A small furniture shop sells to households that keep dishes, table linen and cutlery in the dining room. They need a free-standing wooden cupboard in the plain Mission style, with two shallow drawers above a pair of doors, and shelves inside that the owner can set at other heights. It arrives fully built and two people carry it in. It stands against a stud wall with studs 406 mm apart, in a lived-in room where the air swings between about 35% and 65% relative humidity. Doors and drawers must work all year. Small children live in some of these homes and will pull themselves up on an open drawer.

| Need | Target or limit |
|---|---|
| Volume | 120 a year |
| Width, depth, height, with handles | at most 1,250 x 500 x 1,400 mm |
| Mass, empty | at most 80 kg |
| Clear height underneath, for a cleaner | at least 90 mm |
| Depth inside, for serving plates | at least 330 mm |
| Load on each shelf and on the cupboard floor | 25 kg, spread; sag at most 3 mm, also after years |
| Load on the top | 40 kg, spread |
| Each drawer | 10 kg; travel at least 300 mm |
| Door opening angle | at least 110 degrees |
| Visible gaps round doors and drawers, as delivered | at most 3 mm |
| Stability, not fixed to the wall | stays upright with everything open and 10 kg in each drawer |
| Stability, as installed | does not fall when a 25 kg child also hangs on one open drawer |

# The design

**What the room and the children ask**

Two things will shape this cupboard more than the dish load: wood that moves with the seasons, and open drawers that try to tip it. For oak I allow 1.5% movement across the grain over the year and almost none along it. Any wide solid piece must therefore be free to move, and any piece glued on all sides must be plywood.

The shelf span sets the width. A plain 18 mm plywood shelf, 360 mm deep and 1,001 mm long, has I = 360 x 18³/12 = 175,000 mm⁴. With E at 7 GPa, 25 kg bends it by 5 x 245 x 1,001³/(384 x 7,000 x 175,000) = 2.6 mm. If I used the full 1,250 mm of width, the shelf would be about 1,159 mm long and sag 4.1 mm. So I stop at a 1,040 mm case under a 1,092 mm top. Each shelf gets two oak lippings, 38 mm high, along its front and rear edges. One in front would hide the plywood but hardly help the rear edge, which would still sag about 2.6 mm when new; creep may add half, which makes 3.9 mm. Each lipping has an I of 61,600 mm⁴. With oak at 10 GPa, the two double the shelf's stiffness: the sag is 5 x 245 x 1,001³/(384 x (7,000 x 175,000 + 2 x 10,000 x 61,600)) = 1.3 mm, and 2.0 mm with creep.

**The case: a front frame on two flat sides**

I consider three ways to build the sides. Four 45 mm posts with panelled sides look right, but add at least eight tenon joints and need thick stock. Solid oak sides, 401 mm deep behind the frame, would move 6 mm against the floor and sub-top glued between them. One sheet of oak-veneered 18 mm plywood for each side, with the feet cut out of it, does neither. The front stile covers its front edge and makes the front foot an L of two boards. Iron-on veneer covers the edge between the feet, where the clear height is 101 mm.

The front frame is 19 mm oak: 62 mm outer stiles, a 50 mm centre stile and 50 mm rails. Tenons are 21 mm long and 6.8 mm thick in 7 mm mortises, which leaves 0.2 mm for glue. The frame stands 0.5 mm proud of the sides, so nobody has to sand veneer flush.

Floor, sub-top and rear rail are plywood with 10 mm tongues housed in the sides. The 6 mm back is set in by 6 mm, so that screw heads and wall straps stay within the case depth. Inside, 389 mm remains between frame and back.

The top is three edge-glued oak boards, 445 mm deep together. Round holes in the sub-top fix it at the front. Its rear screws sit 311 mm further back, where it moves 311 x 1.5% = 4.7 mm; their slots allow 6 mm each way. It overhangs the front by 25 mm, which covers the pulls, whose posts stand out at most 22.4 mm.

**Doors that pass each other's post in August**

Each door is 429 x 906 mm: 57 mm oak stiles and rails round three oak panels. The panels float dry. A panel is 336 mm wide and moves 5 mm, so each side has a 7.5 mm space in the groove with a foam pad that is 10 mm thick when free. The pad keeps the panel centred and still gives way to 2.5 mm of swelling.

The lock edge is the tight place. Two door stiles and half the centre stile, 139 mm of oak, swell 2.1 mm. The hinge pin stands 4 mm in front of the face, so a square back corner would swing about 0.6 mm further out than the front one. With a 2.4 mm gap it would pass at 1.8 mm and bind in damp weather. I bevel the edge back by 3 degrees, which leaves about 0.4 mm at the worst time of year. The other gaps are 2 mm. The hinges are bought non-mortise ones, with 1.8 mm leaves that nest in one plane within that gap.

A 20 N magnetic catch holds each door. Two oak stops across the back of the centre stile set both doors flush and take a slam, since the catch's pole plates float.

**Drawers, and what they do to the case**

Plain wooden runners are the simple choice. At 300 mm of travel, though, only 54 mm of a 354 mm box stays inside. With 13 kg of drawer and contents, the runners would see about 128 x 177/54 = 420 N, and the drawer would drag and droop. I buy 350 mm full-extension ball-bearing slides instead. A pair rated at 35 kg would carry the cutlery but not a child. Drawer and contents weigh 137 N, 173 mm in front of the frame's back, and a 25 kg child hangs 245 N on the drawer front, at 369 mm. Together they make 114 Nm, as much as 67 kg spread in the open drawer. So I take slides rated at 100 kg a pair, which is not yet enough for a child at one end of the front. They are 53 mm high and 19 mm thick, and I give them 19.5 mm each side. That costs 13 mm of drawer width and the soft close.

The slides screw to maple bearers tenoned into front frame and rear rail. With the drawer out, half of 137 N hangs 173 mm in front of the frame's back. Over a 371 mm bearer this lifts the rear tenon with 68.5 x 173/371 = 32 N, and a child adds about 122 N in the middle of the drawer front or 244 N at one end, so the bearer's rear end needs a real joint and not just a rest.

The boxes are 16 mm maple with half-blind dovetails, which hold against the pull by their shape. The oak front is a separate board, screwed on through 6 mm holes so that its gaps can be set.

**Tipping**

I estimate that 71 Nm hold the empty cabinet upright about its front glides with everything open. Ten kilos in each drawer take 2 x 98 x 0.1635 = 32 Nm of that and leave 39. A 25 kg child on a drawer front adds 245 x 0.36 = 88 Nm, so the cabinet would fall. More depth or ballast would cost floor space or carrying weight. Two anti-tip straps do the job, 812 mm apart to meet two studs. They must supply 49 Nm: 41 N together if they pull level at 1.21 m, or 121 N if they pull straight down at the back. Each is rated at 2.5 kN.

**Making and assembly**

At 120 a year I want saws, jigs and a CNC router, with no special tooling. Frame pieces are planed, sawn and routed, with their grain along the piece. Sheet parts are routed on a vacuum table, so inside corners are round and tongues bring the sheet to a known thickness. Top and door panels are glued up from boards before routing. Pulls, hinges, slides, catches, glides, shelf pins and straps are bought.

The face frame is glued up by itself. Floor, sub-top and rear rail go between the sides, the bearers into the rear rail, and then the face frame goes on. Glides, stops, slide channels, top and catches are fitted while the back is open. Pins, shelves, back and straps follow, and last, on each side in turn, the drawer and then the door on its loose hinge pins.

**Check against the brief**

- Volume: not shown yet; nothing needs dedicated tooling, but the hours per cupboard must be worked out for 120 a year.
- Size: met, 1,092 x 445 x 1,270 mm with the bails hanging.
- Mass: met, 70.5 kg.
- Clear height: met, 101 mm.
- Inside depth: met, 366 mm at the worst place, behind the screw heads of the door stops.
- Shelf load: met, about 1.3 mm when new and 2.0 mm after years at the full 25 kg, if creep adds half. At the floor the back holds the rear edge, and the bottom rail alone would sag 5 x 122.5 x 916³/(384 x 10,000 x 198,000) = 0.6 mm under half the load, or 0.9 mm with creep.
- Shelf heights: met, 18 rows of pin holes 32 mm apart.
- Top load: met. If the top rail carried all 40 kg alone, it would see 392 x 916/8 = 45 Nm, or 9 MPa at the drilled corners of its centre mortise; D30 oak may carry about 14 MPa for years.
- Drawers: met, 10 kg on 100 kg slides, 350 mm travel.
- Door angle: met, 187 degrees.
- Gaps: met, 2 mm, and 2.4 mm at the lock edges.
- All-year working: to be tested; 0.4 mm is little. Flat-sawn oak can move 1.9%, or 2.6 mm at the lock edge, and would bind, so the door stiles and centre stile must be quarter-sawn, which moves about half as much. The drawers stay free: front and rails swell at most 2.6 mm in 4 mm of gap.
- Upright when unfixed: to be tested; the estimate leaves 39 Nm.
- Child on a drawer: not met yet, and to be tested only with stronger slides and both straps fitted by the owner. The slides' rating covers the 67 kg that child, drawer and contents amount to, but it holds for a spread load, and a child at one end of the front puts nearly all its weight on one slide. With half the drawer and contents that makes (245 x 0.369 + 68.5 x 0.173)/0.173 = 591 N, or 60 kg, on a slide whose half of the rating is 50 kg. A slide that bends or lets go could drop the drawer and the child. These slides must therefore give way to ones rated at 121 kg a pair or more. Before release the drawers must then be tested fully out with 10 kg inside and 25 kg hung on the front, in the middle and at each end.

Other trade-offs remain. In damp air the top's rear edge can grow 5.6 mm towards the wall. The tenons take three set-ups. Thin plywood varies in thickness, so the shop measures each batch for the drawer bottoms and cuts their grooves 0.2 mm wider than the sheet; they are drawn for 6 mm.

design.py (build123d, millimetres) builds the pieces and their assembly, and ends with product, the parts list, where each made piece names the folder of its shop programs. Its other words: bodies: what moves as one, the first standing still; joins: how the copies of a body hold; joints: a tree, each at 0 in the pose drawn; stops: copies that meet at the end of a range; order: each copy with the way it comes from, and how far; show: about six seconds of the product at work; carries: the load of its use; yearly: how many are made in a year; spec: the ratings, loads, sizes and flows of such a product. Part 1 of 2:

FILE: design.py
"""Mission oak cabinet: a face frame glued to two flat sides, with two drawers over two three-panel doors."""

from math import cos, radians, sin, tan

from build123d import *


# Stock and joints
BOARD, PLY, THIN_PLY = 19, 18, 6
GROOVE, FIT, ROOM = 7, 0.2, 1  # width of mortises and grooves, play for glue, room at their bottom
TENON, STUB, TONGUE, SHOULDER = 21, 11, 8, 10  # lengths into an edge, into a face and into a groove; edge shoulder
TENON_T, MID, EASE = GROOVE - FIT, BOARD / 2, 1.5
HOUSED_T = 10  # barefaced tongue of the plywood panels that are housed in the sides
SMALL_PILOT, GLIDE_PILOT, SLIDE_PILOT, LARGE_PILOT = (2, 15), (2, 24), (2.5, 12), (3, 15)  # diameter and depth
SMALL_HOLE, SMALL_HEAD, LARGE_HOLE, BOLT_HOLE = 3.2, 6, 4.5, 5.5
WASHER_T, BOLT_WASHER_T = 1, 1.2

# Case: the face frame's front is y = 0
WIDTH, DEPTH, HEIGHT = 1040, 420, 1270
OVERHANG_X, OVERHANG_Y, TOP_EDGE_R = 26, 25, 2
STILE, RAIL, FOOT_H, FOOT_D, DRAWER_OPENING = 62, 50, 101, 75, 90
CASE_H = HEIGHT - BOARD
SIDE_SET = 0.5  # the face frame stands proud of the sides, so that no veneer has to be sanded flush
SIDE_X = (WIDTH - PLY) / 2 - SIDE_SET
INNER_W = 2 * SIDE_X - PLY
JAMB_X = WIDTH / 2 - STILE
OPENING_W = JAMB_X - RAIL / 2
OPENING_X = JAMB_X - OPENING_W / 2
FLOOR_Z = FOOT_H + RAIL
DRAWER_Z = CASE_H - RAIL - DRAWER_OPENING / 2
RAIL_Z = BOTTOM_RAIL_Z, MIDDLE_RAIL_Z, TOP_RAIL_Z = FOOT_H + RAIL / 2, DRAWER_Z - (DRAWER_OPENING + RAIL) / 2, CASE_H - RAIL / 2
CENTRE_STILE_L, CENTRE_STILE_Z = TOP_RAIL_Z - BOTTOM_RAIL_Z - RAIL, (TOP_RAIL_Z + BOTTOM_RAIL_Z) / 2
MORTISE_L, CORNER_HOLE, CORNER_INSET = RAIL - 2 * SHOULDER + FIT, 3.5, 0.75
CORNER_PITCH = MORTISE_L - 2 * CORNER_INSET, GROOVE - 2 * CORNER_INSET
FOOT_R, EDGING_T = 6, 0.5  # the corners between the feet are round, for the cutter and the edge veneer
GLIDE_D, GLIDE_H, GLIDE_RECESS = 16, 4, 1.5
LEG_L, REAR_GLIDE_Y = CASE_H - GLIDE_H, DEPTH - FOOT_D / 2

# Inside the case
BACK_SET, REBATE = 6, 12  # the back is set in, so that screw heads and straps clear the wall
BACK_Y, BACK_H = DEPTH - BACK_SET - THIN_PLY, CASE_H - FOOT_H
INNER_D, INNER_Y = BACK_Y - BOARD, (BACK_Y + BOARD) / 2
DECK_Z = UNDER_FLOOR_Z, SUB_TOP_Z = FLOOR_Z - PLY, CASE_H - PLY
REAR_RAIL_Y, REAR_RAIL_Z = BACK_Y - PLY, DRAWER_Z - RAIL / 2
REAR_RAIL_W = SUB_TOP_Z - REAR_RAIL_Z
CASE_SCREW_X, FRONT_ROW_Y, REAR_ROW_Y, SLOT_PLAY = (-390, -130, 130, 390), BOARD + RAIL / 2, REAR_RAIL_Y - 35, 12
BACK_SCREW_X, REBATE_SCREW_Z, RAIL_SCREW_Z = range(-480, 481, 240), range(270, 1100, 250), 1210
BACK_SCREWS = [(x, z) for z in (FLOOR_Z - PLY / 2, RAIL_SCREW_Z) for x in BACK_SCREW_X]
BACK_SCREWS += [(x / 2, z) for x in (-INNER_W - REBATE, INNER_W + REBATE) for z in REBATE_SCREW_Z]
STRAP_X, STRAP_L, STRAP_W, WEBBING_T, TAB_T, BUCKLE = (-406, 406), 300, 25, 1.5, 2, (31, 6, 25)  # anti-tip straps, two wall studs apart
BEARER_X = -JAMB_X - BOARD / 2, (BOARD - RAIL) / 2, (RAIL - BOARD) / 2, JAMB_X + BOARD / 2
BEARER_L, BEARER_Y = REAR_RAIL_Y - BOARD - 2 * FIT, (REAR_RAIL_Y + BOARD) / 2  # short, so that the face frame seats on the sides
PIN_D, PIN_DEPTH, PIN_Y, PIN_Z = 5, 10, (53, 373), range(272, 820, 32)  # System 32 shelf holes
SHELF_PIN_Z, (SPOON_L, SPOON_W, SPOON_T) = (PIN_Z[5], PIN_Z[15]), (10, 8, 3)
SHELF_L, SHELF_D, SHELF_Y, LIPPING_H, LIPPING_REBATE = INNER_W - 2, 360, 35, 38, 9

# Doors
GAP, DOOR_FRAME = 2, 57
LOCK_GAP, BACK_BEVEL = 2.4, 3  # the lock edge is trimmed and bevelled back, to swing past the centre stile when the oak has swollen
DOOR_W, DOOR_H = OPENING_W - 2 * GAP, MIDDLE_RAIL_Z - BOTTOM_RAIL_Z - RAIL - 2 * GAP
DOOR_Z = (MIDDLE_RAIL_Z + BOTTOM_RAIL_Z) / 2
DOOR_RAIL_L, DOOR_PITCH = DOOR_W - 2 * DOOR_FRAME, (DOOR_H - DOOR_FRAME) / 3
LOCK_STILE_X, HINGE_STILE_X = (OPENING_X + s * (DOOR_W - DOOR_FRAME) / 2 for s in (-1, 1))
STILE_GROOVE, RAIL_GROOVE, DOOR_TONGUE, PANEL_T, PANEL_MARGIN, COVE_R = 18, 13, 17.5, 12, 18, 5
SPACER_W, SPACER_L, SPACER_FREE, SPACER_GAP = 6, 60, 10, 7.5  # a panel may swell or shrink 2.5 at each side
SPACER_T = SPACER_GAP + 0.5  # drawn nearly as it is squeezed
PANEL_PLAY = 0.4  # above and below, for the saw and the swelling of the rails
PANEL_W, PANEL_H = DOOR_RAIL_L + 2 * (STILE_GROOVE - SPACER_GAP), DOOR_PITCH - DOOR_FRAME + 2 * (RAIL_GROOVE - PANEL_PLAY)
PANEL_Z = [DOOR_Z + k * DOOR_PITCH for k in (-1, 0, 1)]
STOP_L, STOP_Z = 80, [DOOR_Z + s * (DOOR_H + 2 * GAP - RAIL) / 2 for s in (-1, 1)]

# Drawers
SLIDE_L, SLIDE_H, SLIDE_GAP, SLIDE_SHEET, STROKE = 350, 53, 19.5, 2, 350  # heavy full-extension side-mount slide, 19 thick
BOX_L = SLIDE_L + 4  # the slide stands 2 behind the drawer front and shuts on its own stop
CHANNEL_W, RUNNER_H, SLIDE_HOLE, SLIDE_SCREW_Y = 17, 35, 4, (-128, 0, 128)
BOX_W, BOX_H, BOX_T, BOX_Y = OPENING_W - 2 * SLIDE_GAP, 70, 16, BOARD + BOX_L / 2
CHANNEL_SCREW_Y = [BEARER_Y - BOX_Y + y for y in SLIDE_SCREW_Y]  # centred on the bearer, which fits either way round
TAIL_W, TAIL_L, TAIL_ANGLE, SEAT, BOTTOM_GROOVE = 14, 9, 14, 1, 6  # half-blind dovetail, routed lying flat
TAIL_NECK = TAIL_W - 2 * TAIL_L * tan(radians(TAIL_ANGLE))
TAIL_PITCH, TAIL_T = TAIL_W + TAIL_NECK - FIT, BOX_T - TAIL_W / 2
TAIL_Z = -TAIL_PITCH, 0, TAIL_PITCH
RELIEF_R = 1.5  # the cutter runs on past the root of each flank
RELIEF_BACK, RELIEF_OUT = RELIEF_R * sin(radians(TAIL_ANGLE)), (TAIL_NECK - FIT) / 2 + RELIEF_R * cos(radians(TAIL_ANGLE))
BOX_INNER_L = BOX_L - 2 * BOX_T
TAIL_ROOT = BOX_INNER_L / 2 + SEAT
FRONT_SCREW_X, FRONT_SCREW_HOLE, ACCESS_HOLE = (-150, 150), 6, 12  # oversize, to set the gaps

# Hardware
PLATE_L, PLATE_W, PLATE_T, STUD, STUD_H, STUD_PITCH = 112, 32, 3, 7, 2.5, (94, 16)
PULL_Z, POST_RISE, POST_H, BAIL_OUT = 894, 20, 19, 13
DRAWER_POST, DRAWER_WIRE, DOOR_POST, DOOR_WIRE = 17, 6, 14, 4.5
DRAWER_BAIL, DOOR_BAIL = (29, 53, 32, 4), (23, 33, 41, 1)  # width above, width below, drop, sag of the bow
PULL_SCREW_AT, PULL_SCREW_D, BOSS_D, BOSS_L, BOSS_THREAD = (-38, 38), 4, 7, 6, 8  # M4 at 76 mm centres
BOSS_HOLE = BOSS_D + 0.5, BOSS_L + ROOM
HINGE_L, KNUCKLE_D, HINGE_PIN_D, HINGE_OUT, HINGE_INSET = 76, 7.5, 4, 4, 88
LEAF_T, FRAME_LEAF_W, DOOR_LEAF_W, DOOR_LEAF_L = 1.8, 23, 18, 40  # non-mortise leaves, one nested in the other
FRAME_LEAF_SCREW_Z, DOOR_LEAF_SCREW_Z = (-29, 29), (-10, 10)
HINGE_X, HINGE_Z = JAMB_X - GAP / 2, [DOOR_Z + s * (DOOR_H / 2 - HINGE_INSET) for s in (-1, 1)]
DOOR_SWING = 187
CATCH_L, CATCH_W, CATCH_H, FLANGE_T, STRIKE_W, STRIKE_T, CATCH_SCREW_Z = 42, 28, 13, 3, 16, 2, (-12, 12)
CATCH_SCREW_X, STRIKE_X = RAIL / 4, RAIL / 2 + GAP + 12

SIDES = LEFT, RIGHT = -1, 1
X, Y, Z = Vector(1, 0, 0), Vector(0, 1, 0), Vector(0, 0, 1)
STANDING, FROM_FRONT, FROM_LEFT = (Align.CENTER, Align.CENTER, Align.MIN), (Align.CENTER, Align.MIN, Align.MIN), (Align.MIN, Align.CENTER)


def facing(out, points):
    """Places on a face whose outward normal is `out`."""
    return [Plane(p, z_dir=out).location for p in points]


def drill(out, points, d, depth):
    with Locations(facing(out, points)):
        Hole(d / 2, depth)


def countersink(out, points, depth):
    with Locations(facing(out, points)):
        CounterSinkHole(SMALL_HOLE / 2, SMALL_HEAD / 2, depth, 90)


def slot(out, along, points, length, width, depth):
    """Round-ended routed slots; the length is between the centres of the ends."""
    with BuildSketch(*[Plane(p, along, out) for p in points]) as outline:
        SlotCenterToCenter(length, width)
    extrude(outline.sketch, -depth, mode=Mode.SUBTRACT)


def mortise(out, along, points, depth):
    """Square-ended, so that it locates the tenon both ways; its corners are drilled out before it is routed."""
    with BuildSketch(*[Plane(p, along, out) for p in points]) as outline:
        Rectangle(MORTISE_L, GROOVE)
        with GridLocations(*CORNER_PITCH, 2, 2):
            Circle(CORNER_HOLE / 2)
    extrude(outline.sketch, -depth, mode=Mode.SUBTRACT)


def ease(piece, toward):
    """Rounds the long edge that lies farthest in that direction."""
    fillet(piece.edges().group_by(SortBy.LENGTH)[-1].sort_by(Axis((0, 0, 0), toward))[-1], EASE)


def tenoned(span, tenon_l):
    """A rail along x, standing on edge, with a four-shouldered tenon at each end."""
    with BuildPart() as rail:
        Box(span, BOARD, RAIL)
        Box(span + 2 * tenon_l, TENON_T, RAIL - 2 * SHOULDER)
    return rail.part


def housed(width):
    """A plywood panel between the sides, lying on z = 0, with a tongue at each end flush with that face."""
    with BuildPart() as panel:
        Box(INNER_W, width, PLY, align=STANDING)
        Box(INNER_W + 2 * TONGUE, width, HOUSED_T, align=STANDING)
    return panel.part


# Face frame

def make_front_stile(hand):
    """Origin on the ground, under the edge that faces the openings."""
    with BuildPart() as stile:
        with Locations((hand * STILE / 2, 0, GLIDE_H)):
            Box(STILE, BOARD, LEG_L, align=STANDING)
        ease(stile, hand * X - Y)
        slot(Y, Z, [(hand * (SIDE_X - JAMB_X), BOARD / 2, CASE_H - LEG_L / 2)], LEG_L, GROOVE, TONGUE + ROOM)
        mortise(-hand * X, Z, [(0, 0, z) for z in RAIL_Z], TENON + ROOM)
        mortise(Y, Z, [(hand * BOARD / 2, BOARD / 2, DRAWER_Z)], STUB + ROOM)
        drill(-hand * X, [(0, 0, z + dz) for z in HINGE_Z for dz in FRAME_LEAF_SCREW_Z], *SMALL_PILOT)
        drill(-Z, [(hand * STILE / 2, 0, GLIDE_H)], *GLIDE_PILOT)
    return stile.part


def make_long_rail():
    """The bottom rail and, turned over, the top rail."""
    with BuildPart() as rail:
        add(tenoned(2 * JAMB_X, TENON))
        mortise(Z, X, [(0, 0, RAIL / 2)], TENON + ROOM)
    return rail.part


def make_middle_rail():
    return tenoned(OPENING_W, TENON)


def make_centre_stile():
    """Lies along x, with its upper end toward +x."""
    with BuildPart() as stile:
        add(tenoned(CENTRE_STILE_L, TENON))
        for s in SIDES:
            mortise(s * Z, X, [(MIDDLE_RAIL_Z - CENTRE_STILE_Z, 0, s * RAIL / 2)], TENON + ROOM)
        mortise(Y, X, [(DRAWER_Z - CENTRE_STILE_Z, BOARD / 2, x) for x in BEARER_X[1:3]], STUB + ROOM)
        drill(Y, [(PULL_Z - CENTRE_STILE_Z + dz, BOARD / 2, s * CATCH_SCREW_X) for s in SIDES for dz in CATCH_SCREW_Z], *SMALL_PILOT)
        drill(Y, [(z - CENTRE_STILE_Z, BOARD / 2, s * CATCH_SCREW_X) for s in SIDES for z in STOP_Z], *LARGE_PILOT)
    return stile.part


def make_door_stop():
    """Lies across the back of the centre stile; both doors shut against one at the top and one at the bottom"""
    with BuildPart() as stop:
        Box(STOP_L, BOARD, RAIL)
        drill(Y, [(s * CATCH_SCREW_X, BOARD / 2, 0) for s in SIDES], LARGE_HOLE, BOARD)
    return stop.part


# Sides

def between_feet(grown):
    """The opening between a front and a rear foot."""
    with BuildSketch(Plane.YZ) as opening:
        with Locations((DEPTH / 2, GLIDE_H)):
            Rectangle(DEPTH - 2 * (FOOT_D - grown), FOOT_H - GLIDE_H + grown, align=(Align.CENTER, Align.MIN))
        fillet(opening.vertices().group_by(Axis.Y)[-1], FOOT_R + grown)
    return opening.sketch


def make_side(hand):
    """One veneered sheet that runs down into the feet. Origin on the ground, in the plane of the face frame's front."""
    inward, inner = -hand * X, -hand * PLY / 2
    with BuildPart() as side:
        with BuildSketch(Plane.XY.offset(GLIDE_H)):
            with Locations((0, BOARD)):
                Rectangle(PLY, DEPTH - BOARD, align=(Align.CENTER, Align.MIN))
                Rectangle(TENON_T, 2 * TONGUE)
        extrude(amount=LEG_L)
        extrude(between_feet(EDGING_T), PLY, both=True, mode=Mode.SUBTRACT)
        # Housings for floor, sub-top and rear rail, and the rebate for the back
        slot(inward, Y, [(inner, INNER_Y, z + HOUSED_T / 2) for z in DECK_Z], INNER_D, HOUSED_T + FIT, TONGUE + ROOM)
        slot(inward, Z, [(inner, REAR_RAIL_Y + HOUSED_T / 2, REAR_RAIL_Z + REAR_RAIL_W / 2)], REAR_RAIL_W, HOUSED_T + FIT, TONGUE + ROOM)
        slot(inward, Z, [(inner, DEPTH, FOOT_H + BACK_H / 2)], BACK_H, 2 * (DEPTH - BACK_Y), REBATE)
        drill(inward, [(inner, y, z) for y in PIN_Y for z in PIN_Z], PIN_D, PIN_DEPTH)
        drill(Y, [(inner + hand * REBATE / 2, BACK_Y, z) for z in REBATE_SCREW_Z], *SMALL_PILOT)
        drill(-Z, [(0, REAR_GLIDE_Y, GLIDE_H)], *GLIDE_PILOT)
    return side.part


# Carcase

def make_floor():
    """Origin at the middle of its underside"""
    with BuildPart() as floor:
        add(housed(INNER_D))
        drill(-Z, [(x, FRONT_ROW_Y - INNER_Y, 0) for x in CASE_SCREW_X], *LARGE_PILOT)
        drill(Y, [(x, INNER_D / 2, PLY / 2) for x in BACK_SCREW_X], *SMALL_PILOT)
    return floor.part


def make_front_stretcher():
    """Screwed under the floor's front edge and glued along the bottom rail"""
    with BuildPart() as stretcher:
        Box(2 * JAMB_X, RAIL, BOARD)
        drill(Z, [(x, 0, BOARD / 2) for x in CASE_SCREW_X], LARGE_HOLE, BOARD)
    return stretcher.part


def make_sub_top():
    """Ties the sides together and holds the top, which swells and shrinks along its slots"""
    with BuildPart() as sub_top:
        add(housed(INNER_D))
        drill(Z, [(x, FRONT_ROW_Y - INNER_Y, PLY) for x in CASE_SCREW_X], LARGE_HOLE, PLY)
        slot(Z, Y, [(x, REAR_ROW_Y - INNER_Y, PLY) for x in CASE_SCREW_X], SLOT_PLAY, LARGE_HOLE, PLY)
    return sub_top.part


def make_rear_rail():
    """Carries the rear ends of the bearers and the wall straps. Origin at the middle of the lower front edge"""
    with BuildPart() as rail:
        with Locations((0, 0, REAR_RAIL_W / 2)):
            add(housed(REAR_RAIL_W), rotation=(-90, 0, 0))
        mortise(Y, Z, [(x, PLY, DRAWER_Z - REAR_RAIL_Z) for x in BEARER_X], PLY)
        drill(Y, [(x, PLY, RAIL_SCREW_Z - REAR_RAIL_Z) for x in BACK_SCREW_X], *SMALL_PILOT)
        drill(Y, [(x, PLY, RAIL_SCREW_Z - REAR_RAIL_Z) for x in STRAP_X], BOLT_HOLE, PLY)
    return rail.part


def make_bearer():
    """Carries a slide, flush with the edge of the drawer opening"""
    with BuildPart() as bearer:
        add(tenoned(BEARER_L, STUB), rotation=(0, 0, 90))
        drill(X, [(BOARD / 2, y, 0) for y in SLIDE_SCREW_Y], SLIDE_PILOT[0], BOARD)
    return bearer.part


def make_top():
    """Origin under it, over the middle of the face frame's front. Three edge-glued boards, drawn and sawn as one"""
    with BuildPart() as top:
        with Locations((0, -OVERHANG_Y, 0)):
            Box(WIDTH + 2 * OVERHANG_X, DEPTH + OVERHANG_Y, BOARD, align=FROM_FRONT)
        fillet(top.edges().filter_by(Axis.Z, reverse=True), TOP_EDGE_R)
        drill(-Z, [(x, y, 0) for y in (FRONT_ROW_Y, REAR_ROW_Y) for x in CASE_SCREW_X], *LARGE_PILOT)
    return top.part


def make_back():
    """Origin at the middle of the lower front edge"""
    with BuildPart() as back:
        Box(INNER_W + 2 * REBATE - ROOM, THIN_PLY, BACK_H, align=FROM_FRONT)
        drill(Y, [(x, THIN_PLY, z - FOOT_H) for x, z in BACK_SCREWS], SMALL_HOLE, THIN_PLY)
        drill(Y, [(x, THIN_PLY, RAIL_SCREW_Z - FOOT_H) for x in STRAP_X], BOLT_HOLE, THIN_PLY)
    return back.part


def make_shelf():
    """Origin at the middle of the lower front edge"""
    with BuildPart() as shelf:
        Box(SHELF_L, SHELF_D, PLY, align=FROM_FRONT)
    return shelf.part


def make_lipping():
    """Hides and stiffens the shelf's front or rear edge, which lies in its rebate"""
    with BuildPart() as lipping:
        with BuildSketch(Plane.YZ):
            with Locations((LIPPING_REBATE, PLY)):
                Rectangle(BOARD, LIPPING_H, align=Align.MAX)
            Rectangle(LIPPING_REBATE, PLY, align=Align.MIN, mode=Mode.SUBTRACT)
        extrude(amount=SHELF_L / 2, both=True)
        ease(lipping, Z - Y)
    return lipping.part


# Doors

def make_hinge_stile():
    with BuildPart() as stile:
        Box(DOOR_FRAME, BOARD, DOOR_H)
        ease(stile, X - Y)
        slot(-X, Z, [(-DOOR_FRAME / 2, 0, 0)], DOOR_H, GROOVE, STILE_GROOVE)
        drill(X, [(DOOR_FRAME / 2, 0, z - DOOR_Z + dz) for z in HINGE_Z for dz in DOOR_LEAF_SCREW_Z], *SMALL_PILOT)
    return stile.part


def lock_section(hand):
    """The lock stile's corners: square where the rails meet it, bevelled back at its free edge."""
    front = DOOR_FRAME / 2 + GAP - LOCK_GAP
    back = front - BOARD * tan(radians(BACK_BEVEL))
    return [(hand * x, y) for x, y in ((-front, -MID), (DOOR_FRAME / 2, -MID), (DOOR_FRAME / 2, MID), (-back, MID))][::hand]


def make_lock_stile(hand):
    pull = [(0, -BOARD / 2, PULL_Z - DOOR_Z + dz) for dz in PULL_SCREW_AT]
    with BuildPart() as stile:
        with BuildSketch():
            Polygon(*lock_section(hand), align=None)
        extrude(amount=DOOR_H / 2, both=True)
        ease(stile, -hand * X - Y)
        slot(hand * X, Z, [(hand * DOOR_FRAME / 2, 0, 0)], DOOR_H, GROOVE, STILE_GROOVE)
        drill(-Y, pull, *BOSS_HOLE)
        drill(-Y, pull, LARGE_HOLE, BOARD)
        drill(Y, [(hand * (STRIKE_X - LOCK_STILE_X), BOARD / 2, PULL_Z - DOOR_Z + dz) for dz in CATCH_SCREW_Z], *SMALL_PILOT)
    return stile.part


def door_rail(grooved_edges):
    with BuildPart() as rail:
        Box(DOOR_RAIL_L, BOARD, DOOR_FRAME)
        Box(DOOR_RAIL_L + 2 * DOOR_TONGUE, TENON_T, DOOR_FRAME)
        for s in grooved_edges:
            slot(s * Z, X, [(0, 0, s * DOOR_FRAME / 2)], DOOR_W, GROOVE, RAIL_GROOVE)
    return rail.part


def make_door_end_rail():
    return door_rail([1])


def make_door_middle_rail():
    return door_rail([-1, 1])


def make_door_panel():
    """A reverse panel with upright grain, flat in front and coved behind. Two edge-glued boards, drawn and sawn as one"""
    with BuildPart() as panel:
        Box(PANEL_W, TENON_T, PANEL_H)
        with BuildSketch(Plane.XZ.offset(-TENON_T / 2)) as field:
            Rectangle(PANEL_W - 2 * PANEL_MARGIN, PANEL_H - 2 * PANEL_MARGIN)
        extrude(amount=TENON_T - PANEL_T)
        fillet(panel.faces().filter_by(Axis.Y).sort_by(Axis.Y)[1].inner_wires()[0].edges(), COVE_R)
    return panel.part

# Drawers

def make_drawer_front():
    pull = [(x, -BOARD / 2, 0) for x in PULL_SCREW_AT]
    with BuildPart() as front:
        Box(DOOR_W, BOARD, DRAWER_OPENING - 2 * GAP)
        fillet(front.faces().sort_by(Axis.Y)[0].edges(), EASE)
        drill(-Y, pull, *BOSS_HOLE)
        drill(-Y, pull, LARGE_HOLE, BOARD)
        drill(Y, [(x, BOARD / 2, 0) for x in FRONT_SCREW_X], *LARGE_PILOT)
    return front.part


def tail(play):
    """A dovetail's outline, which flares from its root on y = 0."""
    with BuildSketch() as outline:
        Trapezoid(TAIL_W - play, TAIL_L, 90 - TAIL_ANGLE, rotation=180, align=(Align.CENTER, Align.MAX))
    return outline.sketch

def make_drawer_side():
    """Its outer face is toward +x"""
    with BuildPart() as side:
        Box(BOX_T, 2 * TAIL_ROOT, BOX_H)
        roots = [Plane((BOX_T / 2, s * TAIL_ROOT, z), -s * Z, X) for s in SIDES for z in TAIL_Z]
        with BuildSketch(*roots):
            add(tail(FIT))
        extrude(amount=-TAIL_T)
        drill(X, [root.from_local_coords((s * RELIEF_OUT, -RELIEF_BACK)) for root in roots for s in SIDES], 2 * RELIEF_R, TAIL_T)
        slot(-X, Y, [(-BOX_T / 2, 0, TAIL_Z[0])], BOX_L, THIN_PLY + FIT, BOTTOM_GROOVE)
        drill(X, [(BOX_T / 2, y, 0) for y in SLIDE_SCREW_Y], *SLIDE_PILOT)
    return side.part


def make_drawer_back():
    """Its inner face is toward +y. The sides seat in a shallow rebate, which sets the box's width and hides the sockets' round ends"""
    with BuildPart() as back:
        Box(BOX_W, BOX_T, BOX_H)
        with Locations([(s * (BOX_W - BOX_T) / 2, (BOX_T - SEAT) / 2, 0) for s in SIDES]):
            Box(BOX_T, SEAT, BOX_H, mode=Mode.SUBTRACT)
        ends = [Plane((s * (BOX_W / 2 - TAIL_T), BOX_T / 2 - SEAT, z), s * Z, s * X) for s in SIDES for z in TAIL_Z]
        with BuildSketch(*ends):
            add(tail(0))
        extrude(amount=TAIL_T, mode=Mode.SUBTRACT)
        with Locations(facing(-Y, [end.origin for end in ends])):
            Cone(TAIL_NECK / 2, TAIL_W / 2, TAIL_L, align=STANDING, mode=Mode.SUBTRACT)
        slot(Y, X, [(0, BOX_T / 2, TAIL_Z[0])], BOX_W, THIN_PLY + FIT, BOTTOM_GROOVE)
    return back.part


def make_drawer_sub_front():
    """Like the back, with holes for the screws of the front and room for the heads of the pull screws"""
    with BuildPart() as sub_front:
        add(make_drawer_back())
        drill(Y, [(x, BOX_T / 2, 0) for x in FRONT_SCREW_X], FRONT_SCREW_HOLE, BOX_T)
        drill(Y, [(x, BOX_T / 2, 0) for x in PULL_SCREW_AT], ACCESS_HOLE, BOX_T)
    return sub_front.part


def make_drawer_bottom():
    """Shut in the grooves of the box, which are cut to suit the measured sheet"""
    with BuildPart() as bottom:
        Box(BOX_W - 2 * (BOX_T - BOTTOM_GROOVE) - ROOM, BOX_INNER_L + 2 * BOTTOM_GROOVE - ROOM, THIN_PLY)
    return bottom.part


# Bought parts

def make_pull_plate(turn, rise, post, wire):
    """Backplate on z = 0 with four pointed studs, a pointed post for the bail and two tapped bosses."""
    with BuildPart() as plate:
        with Locations(Rot(0, 0, turn)):
            Box(PLATE_L, PLATE_W, PLATE_T, align=STANDING)
            chamfer(plate.edges().group_by(Axis.Z)[-1], 0.8)
            with GridLocations(*STUD_PITCH, 2, 2):
                Box(STUD, STUD, PLATE_T + STUD_H, align=STANDING)
            chamfer(plate.edges().group_by(Axis.Z)[-1], STUD_H - 0.2)
            with Locations([(x, 0, -BOSS_L) for x in PULL_SCREW_AT]):
                Cylinder(BOSS_D / 2, BOSS_L, align=STANDING)
                Cylinder(PULL_SCREW_D / 2, BOSS_THREAD, align=STANDING, mode=Mode.SUBTRACT)
        with Locations((0, rise, 0)):
            Box(post, post, POST_H, align=STANDING)
        extrude(plate.faces().sort_by(Axis.Z)[-1], post / 5, taper=60)
        drill(X, [(0, rise, BAIL_OUT)], wire + 2 * FIT, post)
    return plate.part


def make_bail(above, below, drop, sag, wire):
    """A ring that widens downward and turns about the x axis."""
    with BuildSketch(Plane.XZ) as centre_line:
        with BuildLine():
            Polyline((-below / 2, -drop), (-above / 2, 0), (above / 2, 0), (below / 2, -drop))
            ThreePointArc((below / 2, -drop), (0, -drop - sag), (-below / 2, -drop))
        make_face()
        fillet(centre_line.vertices(), wire)
    with BuildPart() as bail:
        with BuildSketch(Plane.YZ):
            Circle(wire / 2)
        sweep(path=centre_line.sketch.wire())
    return bail.part


def make_frame_leaf():
    """The hinge's outer leaf, one C-shaped plate round the inner one; the pin is the z axis, the stile lies toward +x. The loose pin and its tips are drawn in one with it"""
    with BuildPart() as leaf:
        Cylinder(KNUCKLE_D / 2, HINGE_L)
        with Locations((GAP / 2, 0, 0)):
            Box(LEAF_T, FRAME_LEAF_W, HINGE_L, align=(Align.MAX, Align.MIN, Align.CENTER))
        Box(KNUCKLE_D, 2 * (DOOR_LEAF_W + FIT), DOOR_LEAF_L + FIT, mode=Mode.SUBTRACT)
        Cylinder(HINGE_PIN_D / 2, HINGE_L + 2)
        with Locations([(0, 0, s * (HINGE_L + KNUCKLE_D) / 2) for s in SIDES]):
            Sphere(KNUCKLE_D / 2 - 0.5)
        countersink(-X, [(GAP / 2 - LEAF_T, HINGE_OUT + BOARD / 2, z) for z in FRAME_LEAF_SCREW_Z], LEAF_T)
    return leaf.part


def make_door_leaf():
    with BuildPart() as leaf:
        Cylinder(KNUCKLE_D / 2, DOOR_LEAF_L)
        with Locations((-GAP / 2, 0, 0)):
            Box(LEAF_T, DOOR_LEAF_W, DOOR_LEAF_L, align=(Align.MIN, Align.MIN, Align.CENTER))
        Hole(HINGE_PIN_D / 2 + 0.05)
        countersink(X, [(LEAF_T - GAP / 2, HINGE_OUT + BOARD / 2, z) for z in DOOR_LEAF_SCREW_Z], LEAF_T)
    return leaf.part


def make_catch():
    """A steel-cased magnet whose pole plates float, so that the door stops take a slam; origin on the middle of the centre stile's back"""
    with BuildPart() as catch:
        with BuildSketch():
            with Locations((RAIL / 2, 0)):
                Rectangle(RAIL / 2 - ROOM, FLANGE_T, align=(Align.MAX, Align.MIN))
            with Locations((STRIKE_X + STRIKE_W / 2, STRIKE_T)):
                Rectangle(CATCH_W, CATCH_H, align=(Align.MAX, Align.MIN))
        extrude(amount=CATCH_L / 2, both=True)
        countersink(Y, [(CATCH_SCREW_X, FLANGE_T, z) for z in CATCH_SCREW_Z], FLANGE_T)
    return catch.part


def make_strike():
    with BuildPart() as strike:
        Box(STRIKE_W, STRIKE_T, CATCH_L, align=(Align.CENTER, Align.MIN, Align.CENTER))
        countersink(Y, [(0, STRIKE_T, z) for z in CATCH_SCREW_Z], STRIKE_T)
    return strike.part


def make_slide_channel():
    """The slide's fixed member, with its web on x = 0; balls, middle member, stops and detent are left out"""
    with BuildPart() as channel:
        with BuildSketch(Plane.XZ):
            Rectangle(CHANNEL_W, SLIDE_H, align=FROM_LEFT)
            with Locations((SLIDE_SHEET, 0)):
                Rectangle(CHANNEL_W - 2 * SLIDE_SHEET, SLIDE_H - 2 * SLIDE_SHEET, align=FROM_LEFT, mode=Mode.SUBTRACT)
                Rectangle(CHANNEL_W, RUNNER_H + 2 * ROOM, align=FROM_LEFT, mode=Mode.SUBTRACT)
        extrude(amount=SLIDE_L / 2, both=True)
        drill(-X, [(0, y, 0) for y in CHANNEL_SCREW_Y], SLIDE_HOLE, SLIDE_SHEET)
    return channel.part


def make_slide_runner():
    """The slide's moving member, with its web on x = SLIDE_GAP"""
    with BuildPart() as runner:
        with BuildSketch(Plane.XZ):
            with Locations((SLIDE_SHEET + FIT / 2, 0)):
                Rectangle(CHANNEL_W - 2 * SLIDE_SHEET - FIT, SLIDE_H - 2 * SLIDE_SHEET - FIT, align=FROM_LEFT)
                Rectangle(SLIDE_GAP - SLIDE_SHEET - FIT / 2, RUNNER_H, align=FROM_LEFT)
            Rectangle(SLIDE_GAP - SLIDE_SHEET, RUNNER_H - 2 * SLIDE_SHEET, align=FROM_LEFT, mode=Mode.SUBTRACT)
        extrude(amount=SLIDE_L / 2, both=True)
        drill(X, [(SLIDE_GAP, y, 0) for y in SLIDE_SCREW_Y], SLIDE_HOLE, SLIDE_SHEET)
    return runner.part


def turned(*profile):
    with BuildPart() as part:
        with BuildSketch(Plane.XZ):
            Polygon(*profile, align=None)
        revolve()
    return part.part


def wood_screw(d, length):
    return turned((0, 0), (0, -length), (d / 2, 1.2 * d - length), (d / 2, -d / 2), (d, 0))


def pan_screw(d, length, head_d, head_h, point):
    return turned((0, head_h), (0, -length), (d / 8, -length), (d / 2, point - length), (d / 2, 0), (head_d / 2, 0), (head_d / 2, head_h / 2), (head_d / 3, head_h))


def make_washer(bore, d, thickness):
    return turned((bore / 2, 0), (d / 2, 0), (d / 2, thickness), (bore / 2, thickness))


def make_lock_nut(d, flats, hexagon_h, height):
    with BuildPart() as nut:
        with BuildSketch():
            RegularPolygon(flats / 2, 6, major_radius=False)
        extrude(amount=hexagon_h)
        Cylinder(0.45 * flats, height, align=STANDING)
        Hole(d / 2)
    return nut.part


def make_glide():
    """A nylon button with its screw's head sunk well clear of the ground"""
    with BuildPart() as glide:
        Cylinder(GLIDE_D / 2, GLIDE_H, align=STANDING)
        fillet(glide.edges().sort_by(Axis.Z)[0], EASE)
        drill(-Z, [(0, 0, 0)], SMALL_HEAD, GLIDE_RECESS)
        countersink(-Z, [(0, 0, GLIDE_RECESS)], GLIDE_H)
    return glide.part


def make_edging():
    """Oak veneer, ironed onto the plywood's edge between the feet."""
    with BuildPart() as edging:
        extrude(between_feet(EDGING_T) - between_feet(0), PLY / 2, both=True)
    return edging.part


def make_shelf_pin():
    """A spoon support: its pin points to +x, and the shelf lies on the blade"""
    with BuildPart() as pin:
        with BuildSketch(Plane.YZ):
            Circle(PIN_D / 2)
        extrude(amount=PIN_DEPTH - ROOM)
        Box(SPOON_L, SPOON_W, SPOON_T, align=(Align.MAX, Align.CENTER, Align.CENTER))
        fillet(pin.edges().filter_by(Axis.Z).group_by(Axis.X)[0], SPOON_W / 3)
    return pin.part


def make_wall_strap():
    """Webbing through a cam buckle, with a steel tab at each end. The owner screws the free tab to the wall, pushes the cabinet back
    and pulls the tail tight."""
    ends = [(0, 0, 0), (0, 0, -STRAP_L)]
    with BuildPart() as strap:
        Box(STRAP_W, WEBBING_T, STRAP_L, align=(Align.CENTER, Align.MIN, Align.MAX))
        with Locations(ends):
            Box(STRAP_W, TAB_T, STRAP_W, align=(Align.CENTER, Align.MIN, Align.CENTER))
        with Locations((0, 0, -2 * STRAP_W)):
            Box(*BUCKLE, align=FROM_FRONT)
        drill(-Y, ends, BOLT_HOLE, TAB_T)
    return strap.part


def make_spacer():
    """A foam pad, stuck in the bottom of the groove and squeezed by the panel"""
    return Box(SPACER_T, SPACER_W, SPACER_L)


def handed(hand, x, y, z):
    """A place on the right, or its twin on the left, where the piece is turned over about y."""
    return Location((hand * x, y, z), (0, 0 if hand == RIGHT else 180, 0))


if __name__ == "__main__":
    long_rail, middle_rail, door_stop, bearer = make_long_rail(), make_middle_rail(), make_door_stop(), make_bearer()
    edging, glide, strap, shelf, lipping = make_edging(), make_glide(), make_wall_strap(), make_shelf(), make_lipping()
    hinge_stile, end_rail, mid_rail, panel = make_hinge_stile(), make_door_end_rail(), make_door_middle_rail(), make_door_panel()
    front, sub_front, box_back = make_drawer_front(), make_drawer_sub_front(), make_drawer_back()
    box_side, box_bottom, channel, runner = make_drawer_side(), make_drawer_bottom(), make_slide_channel(), make_slide_runner()
    drawer_plate, drawer_bail = make_pull_plate(0, 0, DRAWER_POST, DRAWER_WIRE), make_bail(*DRAWER_BAIL, DRAWER_WIRE)
    door_plate, door_bail = make_pull_plate(90, POST_RISE, DOOR_POST, DOOR_WIRE), make_bail(*DOOR_BAIL, DOOR_WIRE)
    frame_leaf, door_leaf, catch, strike = make_frame_leaf(), make_door_leaf(), make_catch(), make_strike()
    small_screw, slide_screw, large_screw = wood_screw(3, 16), pan_screw(3.5, 13, 7, 2, 2.8), pan_screw(4.2, 32, 8, 3.49, 3.4)
    glide_screw, back_screw, pull_screw = wood_screw(3, 25), pan_screw(2.9, 19, 5.5, 2.41, 2.3), pan_screw(PULL_SCREW_D, 20, 8, 3.1, 0.5)
    bolt, bolt_washer, nut = pan_screw(5, 35, 9.5, 3.7, 0.6), make_washer(5.3, 15, BOLT_WASHER_T), make_lock_nut(5, 8, 4.7, 6.2)
    washer, pin, spacer = make_washer(4.3, 12, WASHER_T), make_shelf_pin(), make_spacer()
    channel_screw = pan_screw(3.5, 16, 7, 2, 2.8)  # longer than the runner's, for a child on the open drawer

    feet = [(s * x, y) for s in SIDES for x, y in ((JAMB_X + STILE / 2, MID), (SIDE_X, REAR_GLIDE_Y))]
    hinges = [handed(s, HINGE_X, -HINGE_OUT, z) for s in SIDES for z in HINGE_Z]
    slides = [Pos(s * OPENING_X) * handed(-e, -OPENING_W / 2, BOX_Y, DRAWER_Z) for s in SIDES for e in SIDES]
    catches = [handed(s, 0, BOARD, PULL_Z) for s in SIDES]
    strikes = [handed(s, STRIKE_X, BOARD, PULL_Z) for s in SIDES]
    shelves = [Pos(0, SHELF_Y, z + SPOON_T / 2) for z in SHELF_PIN_Z]
    case_rows = (FRONT_ROW_Y, UNDER_FLOOR_Z - BOARD), (FRONT_ROW_Y, SUB_TOP_Z), (REAR_ROW_Y, SUB_TOP_Z)
    case_fixings = facing(-Z, [(x, y, z) for y, z in case_rows for x in CASE_SCREW_X])
    strap_fixings = facing(-Y, [(x, REAR_RAIL_Y, RAIL_SCREW_Z) for x in STRAP_X])
    front_fixings = facing(Y, [(s * OPENING_X + x, BOARD + BOX_T, DRAWER_Z) for s in SIDES for x in FRONT_SCREW_X])
    frame_leaf_screws = facing(-X, [(GAP / 2 - LEAF_T, HINGE_OUT + MID, z) for z in FRAME_LEAF_SCREW_Z])
    door_leaf_screws = facing(X, [(LEAF_T - GAP / 2, HINGE_OUT + MID, z) for z in DOOR_LEAF_SCREW_Z])

    assembly = Compound(children=[
        Location((-JAMB_X, MID, 0)) * make_front_stile(LEFT),  # Left front stile-1
        Location((JAMB_X, MID, 0)) * make_front_stile(RIGHT),  # Right front stile-1
        Location((0, MID, BOTTOM_RAIL_Z)) * long_rail,  # Long rail-1
        Location((0, MID, TOP_RAIL_Z), (0, 180, 0)) * long_rail,  # Long rail-2
        Location((0, MID, CENTRE_STILE_Z), (0, -90, 0)) * make_centre_stile(),  # Centre stile-1
        *[Pos(s * OPENING_X, MID, MIDDLE_RAIL_Z) * middle_rail for s in SIDES],  # Middle rail
        *[Pos(0, BOARD + MID, z) * door_stop for z in STOP_Z],  # Door stop
        *[at * large_screw for at in facing(Y, [(s * CATCH_SCREW_X, 2 * BOARD, z) for z in STOP_Z for s in SIDES])],  # Stop screw
        Location((-SIDE_X, 0, 0)) * make_side(LEFT),  # Left side-1
        Location((SIDE_X, 0, 0)) * make_side(RIGHT),  # Right side-1
        *[Pos(s * SIDE_X) * edging for s in SIDES],  # Edging
        *[Pos(x, y) * glide for x, y in feet],  # Glide
        *[at * glide_screw for at in facing(-Z, [(x, y, GLIDE_RECESS) for x, y in feet])],  # Glide screw
        Location((0, INNER_Y, UNDER_FLOOR_Z)) * make_floor(),  # Floor-1
        Location((0, FRONT_ROW_Y, UNDER_FLOOR_Z - MID)) * make_front_stretcher(),  # Front stretcher-1
        Location((0, INNER_Y, SUB_TOP_Z)) * make_sub_top(),  # Sub-top-1
        Location((0, REAR_RAIL_Y, REAR_RAIL_Z)) * make_rear_rail(),  # Rear rail-1
        *[Pos(x, BEARER_Y, DRAWER_Z) * bearer for x in BEARER_X],  # Bearer
        Location((0, 0, CASE_H)) * make_top(),  # Top-1
        *[at * washer for at in case_fixings],  # Case washer
        *[at * Pos(0, 0, WASHER_T) * large_screw for at in case_fixings],  # Case screw
        Location((0, BACK_Y, FOOT_H)) * make_back(),  # Back-1
        *[at * back_screw for at in facing(Y, [(x, BACK_Y + THIN_PLY, z) for x, z in BACK_SCREWS])],  # Back screw
        *[Pos(x, BACK_Y + THIN_PLY, RAIL_SCREW_Z) * strap for x in STRAP_X],  # Wall strap
        *[at * bolt for at in facing(Y, [(x, BACK_Y + THIN_PLY + TAB_T, RAIL_SCREW_Z) for x in STRAP_X])],  # Strap screw
        *[at * bolt_washer for at in strap_fixings],  # Strap washer
        *[at * Pos(0, 0, BOLT_WASHER_T) * nut for at in strap_fixings],  # Strap nut
        *[handed(s, INNER_W / 2, y, z) * pin for s in SIDES for z in SHELF_PIN_Z for y in PIN_Y],  # Shelf pin
        *[at * shelf for at in shelves],  # Shelf
        *[at * Location((0, y, 0), (0, 0, turn)) * lipping for at in shelves for y, turn in ((0, 0), (SHELF_D, 180))],  # Lipping
        *[handed(s, HINGE_STILE_X, MID, DOOR_Z) * hinge_stile for s in SIDES],  # Hinge stile
        Location((-LOCK_STILE_X, MID, DOOR_Z)) * make_lock_stile(LEFT),  # Left lock stile-1
        Location((LOCK_STILE_X, MID, DOOR_Z)) * make_lock_stile(RIGHT),  # Right lock stile-1
        *[Location((s * OPENING_X, MID, DOOR_Z + k * DOOR_PITCH), (0, 180 * (k > 0), 0)) * end_rail for s in SIDES for k in (-1.5, 1.5)],  # Door end rail

        *[Pos(s * OPENING_X, MID, DOOR_Z + k * DOOR_PITCH) * mid_rail for s in SIDES for k in (-0.5, 0.5)],  # Door middle rail
        *[Pos(s * OPENING_X, MID, z) * panel for s in SIDES for z in PANEL_Z],  # Door panel
        *[Pos(s * (OPENING_X + e * (PANEL_W / 2 + SPACER_GAP - SPACER_T / 2)), MID, z) * spacer for s in SIDES for e in SIDES for z in PANEL_Z],  # Panel spacer
        *[at * frame_leaf for at in hinges],  # Hinge frame leaf
        *[at * door_leaf for at in hinges],  # Hinge door leaf
        *[at * hole * small_screw for at in hinges for hole in frame_leaf_screws],  # Frame leaf screw
        *[at * hole * small_screw for at in hinges for hole in door_leaf_screws],  # Door leaf screw
        *[at * catch for at in catches],  # Catch
        *[at * strike for at in strikes],  # Strike

        *[at * hole * small_screw for at in catches for hole in facing(Y, [(CATCH_SCREW_X, FLANGE_T, z) for z in CATCH_SCREW_Z])],  # Catch screw
        *[at * hole * small_screw for at in strikes for hole in facing(Y, [(0, STRIKE_T, z) for z in CATCH_SCREW_Z])],  # Strike screw
        *[Location((s * LOCK_STILE_X, 0, PULL_Z), (90, 0, 0)) * door_plate for s in SIDES],  # Door pull plate
        *[Pos(s * LOCK_STILE_X, -BAIL_OUT, PULL_Z + POST_RISE) * door_bail for s in SIDES],  # Door bail
        *[at * pull_screw for at in facing(Y, [(s * LOCK_STILE_X, BOARD, PULL_Z + z) for s in SIDES for z in PULL_SCREW_AT])],  # Door pull screw
        *[Pos(s * OPENING_X, MID, DRAWER_Z) * front for s in SIDES],  # Drawer front
        *[Pos(s * OPENING_X, BOARD + BOX_T / 2, DRAWER_Z) * sub_front for s in SIDES],  # Drawer sub-front
        *[Location((s * OPENING_X, BOARD + BOX_L - BOX_T / 2, DRAWER_Z), (0, 0, 180)) * box_back for s in SIDES],  # Drawer back
        *[Location((s * OPENING_X + e * (BOX_W - BOX_T) / 2, BOX_Y, DRAWER_Z), (0, 0, 180 * (e < 0))) * box_side for s in SIDES for e in SIDES],  # Drawer side
        *[Pos(s * OPENING_X, BOX_Y, DRAWER_Z + TAIL_Z[0]) * box_bottom for s in SIDES],  # Drawer bottom
        *[at * washer for at in front_fixings],  # Front washer
        *[at * Pos(0, 0, WASHER_T) * large_screw for at in front_fixings],  # Front screw
        *[Location((s * OPENING_X, 0, DRAWER_Z), (90, 0, 0)) * drawer_plate for s in SIDES],  # Drawer pull plate
        *[Pos(s * OPENING_X, -BAIL_OUT, DRAWER_Z) * drawer_bail for s in SIDES],  # Drawer bail
        *[at * pull_screw for at in facing(Y, [(s * OPENING_X + x, BOARD, DRAWER_Z) for s in SIDES for x in PULL_SCREW_AT])],  # Drawer pull screw
        *[at * channel for at in slides],  # Slide channel
        *[at * runner for at in slides],  # Slide runner
        *[at * hole * channel_screw for at in slides for hole in facing(X, [(SLIDE_SHEET, y, 0) for y in CHANNEL_SCREW_Y])],  # Channel screw
        *[at * hole * slide_screw for at in slides for hole in facing(-X, [(SLIDE_GAP - SLIDE_SHEET, y, 0) for y in SLIDE_SCREW_Y])],  # Runner screw
    ])


def copies(piece, count, group=0):
    """Names of `count` copies in a row: the first such row, the second, and so on."""
    return [f"{piece}-{group * count + k + 1}" for k in range(count)]


def put(names, way=None, travel=40):
    return {"put": names, "from": list(way), "travel": travel} if way else {"put": names}


def made(material, finish, *names):
    return {n: {"folder": n.lower().replace(" ", "_").replace("-", "_"), "material": material, "finish": finish} for n in names}


def bought(name, *names, **more):
    return {n: {"bought": name, **more} for n in names}


HANDS = list(enumerate(zip(SIDES, ("Left", "Right"))))
DARK, BRONZE = "#3d3d38 paint", "#5a4a36 paint"


def pull_threads(turn):
    ends = [Vector(x, 0, -BOSS_L).rotate(Axis.Z, turn) for x in PULL_SCREW_AT]
    return [{"male": False, "d": PULL_SCREW_D, "pitch": 0.7, "from": p, "to": p + BOSS_THREAD * Z} for p in ends]


def joins(i, hand):
    """The joins of one half of the case, with its door and drawer."""
    n = i + 1
    front, side = f"{hand} front stile-1", f"{hand} side-1"
    pairs = [(front, other) for other in ("Long rail-1", "Long rail-2", f"Middle rail-{n}", side, f"Bearer-{3 * i + 1}")]
    pairs += [("Centre stile-1", other) for other in (f"Long rail-{n}", f"Middle rail-{n}", f"Bearer-{i + 2}", f"Door stop-{n}")]
    pairs += [(side, other) for other in ("Floor-1", "Sub-top-1", "Rear rail-1", f"Edging-{n}")]
    pairs += [("Rear rail-1", other) for other in copies("Bearer", 2, i)]
    pairs += [(f"Shelf-{n}", name) for name in copies("Lipping", 2, i)]
    pairs += [(stile, rail) for stile in (f"Hinge stile-{n}", f"{hand} lock stile-1") for rail in copies("Door end rail", 2, i) + copies("Door middle rail", 2, i)]
    pairs += [(end, wall) for end in (f"Drawer sub-front-{n}", f"Drawer back-{n}") for wall in copies("Drawer side", 2, i)]
    pairs += [(name, stile) for k, stile in enumerate((f"{hand} lock stile-1", f"Hinge stile-{n}"), 2 * i) for name in copies("Panel spacer", 3, k)]
    pins = [[f"Shelf-{k + 1}", name, "rests"] for k in (0, 1) for name in copies("Shelf pin", 2, 2 * i + k)]
    return [[a, b, "glue"] for a, b in pairs] + pins


def door_steps(i, s, hand):
    n = i + 1
    return {"group": f"{hand} door", "steps": [
        put([f"Hinge stile-{n}"]),
        put(copies("Panel spacer", 3, 2 * i + 1), -s * X),
        put(copies("Door end rail", 2, i) + copies("Door middle rail", 2, i), -s * X),
        put(copies("Door panel", 3, i), -s * X, DOOR_W),
        {"group": f"{hand} padded stile", "steps": [put([f"{hand} lock stile-1"]), put(copies("Panel spacer", 3, 2 * i), s * X)]},
        put([f"@{hand} padded stile"], -s * X),
        put([f"Door pull plate-{n}", f"Door bail-{n}"], -Y),
        put(copies("Door pull screw", 2, i), Y),
        put([f"Strike-{n}"], Y),
        put(copies("Strike screw", 2, i), Y),
        put(copies("Hinge door leaf", 2, i), s * X),
        put(copies("Door leaf screw", 4, i), s * X)]}


def drawer_steps(i, hand):
    n = i + 1
    steps = [put([f"Drawer sub-front-{n}"]), put([f"Drawer bottom-{n}"], Y), put([f"Drawer back-{n}"], Y)]
    for k, e in enumerate(SIDES, 2 * i):
        steps += [put([f"Drawer side-{k + 1}"], e * X), put([f"Slide runner-{k + 1}"], e * X), put(copies("Runner screw", 3, k), e * X)]
    return {"group": f"{hand} drawer", "steps": steps + [
        put([f"Drawer front-{n}"], -Y),
        put(copies("Front washer", 2, i), Y),
        put(copies("Front screw", 2, i), Y),
        put([f"Drawer pull plate-{n}", f"Drawer bail-{n}"], -Y),
        put(copies("Drawer pull screw", 2, i), Y)]}


def members(group):
    """The copies of a door or drawer, without its bail."""
    names = [name for step in group["steps"] for name in step.get("put") or members(step)]
    return [name for name in names if name[0] != "@" and "bail" not in name]


doors = [door_steps(i, s, hand) for i, (s, hand) in HANDS]
drawers = [drawer_steps(i, hand) for i, (s, hand) in HANDS]
bodies, joints, stops = {"case": []}, [], []
order = [
    *[{"group": f"{hand} side", "steps": [put([f"{hand} side-1"]), put([f"Edging-{i + 1}"], -Z, FOOT_H)]} for i, (s, hand) in HANDS],
    {"group": "floor", "steps": [put(["Floor-1"]), put(["Front stretcher-1"], -Z), put(copies("Case washer", 4), -Z), put(copies("Case screw", 4), -Z)]},
    {"group": "face frame", "steps": [
        put(["Centre stile-1"]), put(["Long rail-1"], -Z), put(["Long rail-2"], Z), put(["Middle rail-1"], -X), put(["Middle rail-2"], X),
        put(["Left front stile-1"], -X), put(["Right front stile-1"], X)]},
    put(["@Left side"]),
    *[put([name], X) for name in ("@floor", "Sub-top-1", "Rear rail-1", "@Right side")],
    put(copies("Bearer", 4), -Y),
    put(["@face frame"], -Y),
    *[put(copies(name, 4), -Z) for name in ("Glide", "Glide screw")],
    put(copies("Door stop", 2), Y),
    put(copies("Stop screw", 4), Y),
    *[put(copies(name, count, k), -e * X) for k, e in enumerate(2 * SIDES) for name, count in (("Slide channel", 1), ("Channel screw", 3))],
    put(["Top-1"], Z),
    *[{"put": copies(name, 12)[4:], "path": [[0, 0, -300], [0, DEPTH, 0]]} for name in ("Case washer", "Case screw")],
    put(copies("Catch", 2), Y),
    put(copies("Catch screw", 4), Y),
    *[put(copies("Shelf pin", 4, i), -s * X) for i, (s, hand) in HANDS],
    *[{"group": f"shelf {n}", "steps": [put([f"Shelf-{n}"]), put([f"Lipping-{2 * n - 1}"], -Y), put([f"Lipping-{2 * n}"], Y)]} for n in (1, 2)],
    *[{"put": [f"@shelf {n}"], "path": [[0, 0, 30], [0, DEPTH, 0]]} for n in (1, 2)],
    put(["Back-1"], Y),
    put(copies("Back screw", len(BACK_SCREWS)), Y),
    *[put(copies(name, 2), Y) for name in ("Wall strap", "Strap screw")],
    *[{"put": copies(name, 2), "path": [[0, -100, 0], [0, 0, -300], [0, -DEPTH, 0]]} for name in ("Strap washer", "Strap nut")],
]
for i, (s, hand) in HANDS:
    n, door, drawer = i + 1, f"{hand.lower()} door", f"{hand.lower()} drawer"
    pivot = {"at": [s * HINGE_X, -HINGE_OUT, DOOR_Z], "axis": [0, 0, s]}
    order += [drawers[i], put([f"@{hand} drawer"], -Y, DEPTH)]  # the runners click in past their release levers
    order += [put(copies("Hinge frame leaf", 2, i), -s * X), put(copies("Frame leaf screw", 4, i), -s * X), doors[i]]
    order += [{**put([f"@{hand} door"], -Y), "turn": {**pivot, "angle": 90}}]  # the hinge pins are drawn out for this and dropped in again
    bodies |= {door: members(doors[i]), drawer: members(drawers[i]), f"{door} bail": [f"Door bail-{n}"], f"{drawer} bail": [f"Drawer bail-{n}"]}
    joints += [
        # Catch and strike hold by the magnet, 20 N, and not by a spring or a hook
        {"name": door, "type": "hinge", "on": "case", "moves": door, **pivot, "range": [0, DOOR_SWING], "holds_by": [f"Catch-{n}", f"Strike-{n}"]},
        # Both stops, the detent that holds the drawer shut and the levers that let it come out are inside the slides
        {"name": drawer, "type": "slide", "on": "case", "moves": drawer, "at": [s * OPENING_X, BOX_Y, DRAWER_Z], "axis": [0, -1, 0], "range": [0, STROKE]},
        {"name": f"{door} bail", "type": "hinge", "on": door, "moves": f"{door} bail", "at": [s * LOCK_STILE_X, -BAIL_OUT, PULL_Z + POST_RISE], "axis": [-1, 0, 0], "slack": True},
        {"name": f"{drawer} bail", "type": "hinge", "on": drawer, "moves": f"{drawer} bail", "at": [s * OPENING_X, -BAIL_OUT, DRAWER_Z], "axis": [-1, 0, 0], "slack": True}]
    stops += [{"joint": door, "at": 0, "between": [f"{hand} lock stile-1", "Door stop-1"]},
              {"joint": door, "at": DOOR_SWING, "between": [f"Hinge stile-{n}", f"{hand} front stile-1"]}]

product = {
    "name": "Mission oak cabinet with two doors and two drawers",
    "yearly": 120,
    "pieces": {
        **made("oak", "oak", *[f"{hand} {part} stile" for hand in ("Left", "Right") for part in ("front", "lock")],
               "Long rail", "Middle rail", "Centre stile", "Door stop", "Front stretcher", "Top", "Lipping",
               "Hinge stile", "Door end rail", "Door middle rail", "Door panel", "Drawer front"),
        **made("plywood", "oak", "Left side", "Right side", "Floor", "Sub-top", "Rear rail", "Back", "Shelf"),  # oak-veneered
        **made("plywood", "maple", "Drawer bottom"),  # maple-veneered
        **made("maple", "maple", "Bearer", "Drawer side", "Drawer back", "Drawer sub-front"),
        **bought("non-mortise cabinet hinge 76 mm, loose pin with ball tips", "Hinge frame leaf", "Hinge door leaf", material="steel", finish=BRONZE),
        **bought("Mission bail pull, level, 76 mm centres", "Drawer pull plate", material="zinc", finish=DARK, threads=pull_threads(0)),
        **bought("Mission bail pull, level, 76 mm centres", "Drawer bail", material="zinc", finish=DARK),
        **bought("Mission bail pull, upright, 76 mm centres", "Door pull plate", material="zinc", finish=DARK, threads=pull_threads(90)),
        **bought("Mission bail pull, upright, 76 mm centres", "Door bail", material="zinc", finish=DARK),
        **bought("heavy full-extension ball-bearing drawer slide 350 mm, 53 x 19, 100 kg a pair, with release lever and hold-in detent",
                 "Slide channel", "Slide runner", material="steel", finish="zinc steel"),
        **bought("steel-cased magnetic catch 20 N", "Catch", material="steel", finish="zinc steel"),
        **bought("strike plate for magnetic catch", "Strike", material="steel", finish="zinc steel"),
        **bought(f"self-adhesive EPDM foam pad {SPACER_L} x {SPACER_W}, {SPACER_FREE} thick when free", "Panel spacer", material="foam", finish="black rubber"),
        **bought("pre-glued oak edge veneer 18 x 0.5", "Edging", material="oak", finish="oak"),
        **bought("screw-on nylon glide 16 x 4", "Glide", material="PA6", finish="#5a3a22 plastic"),
        **bought("adjustable anti-tip strap, 25 mm webbing, cam buckle, 2.5 kN, with wall screw 5 x 60 and plug", "Wall strap",
                 material="PA6", finish="black plastic", grams=50),  # its tabs and buckle are steel
        **bought("spoon shelf support, 5 mm pin", "Shelf pin", material="steel", finish="nickel"),
        **bought("large washer ISO 7093, 4.3 x 12 x 1", "Case washer", "Front washer", material="steel", finish="zinc steel"),
        **bought("large washer ISO 7093, 5.3 x 15 x 1.2", "Strap washer", material="steel", finish="zinc steel"),
        **bought("low-head wood screw 3.5 x 16 for drawer slides", "Channel screw", material="steel", finish="zinc steel",
                 threads=[{"male": True, "d": 3.5, "pitch": -1.6, "from": [0, 0, 0], "to": [0, 0, -16]}]),
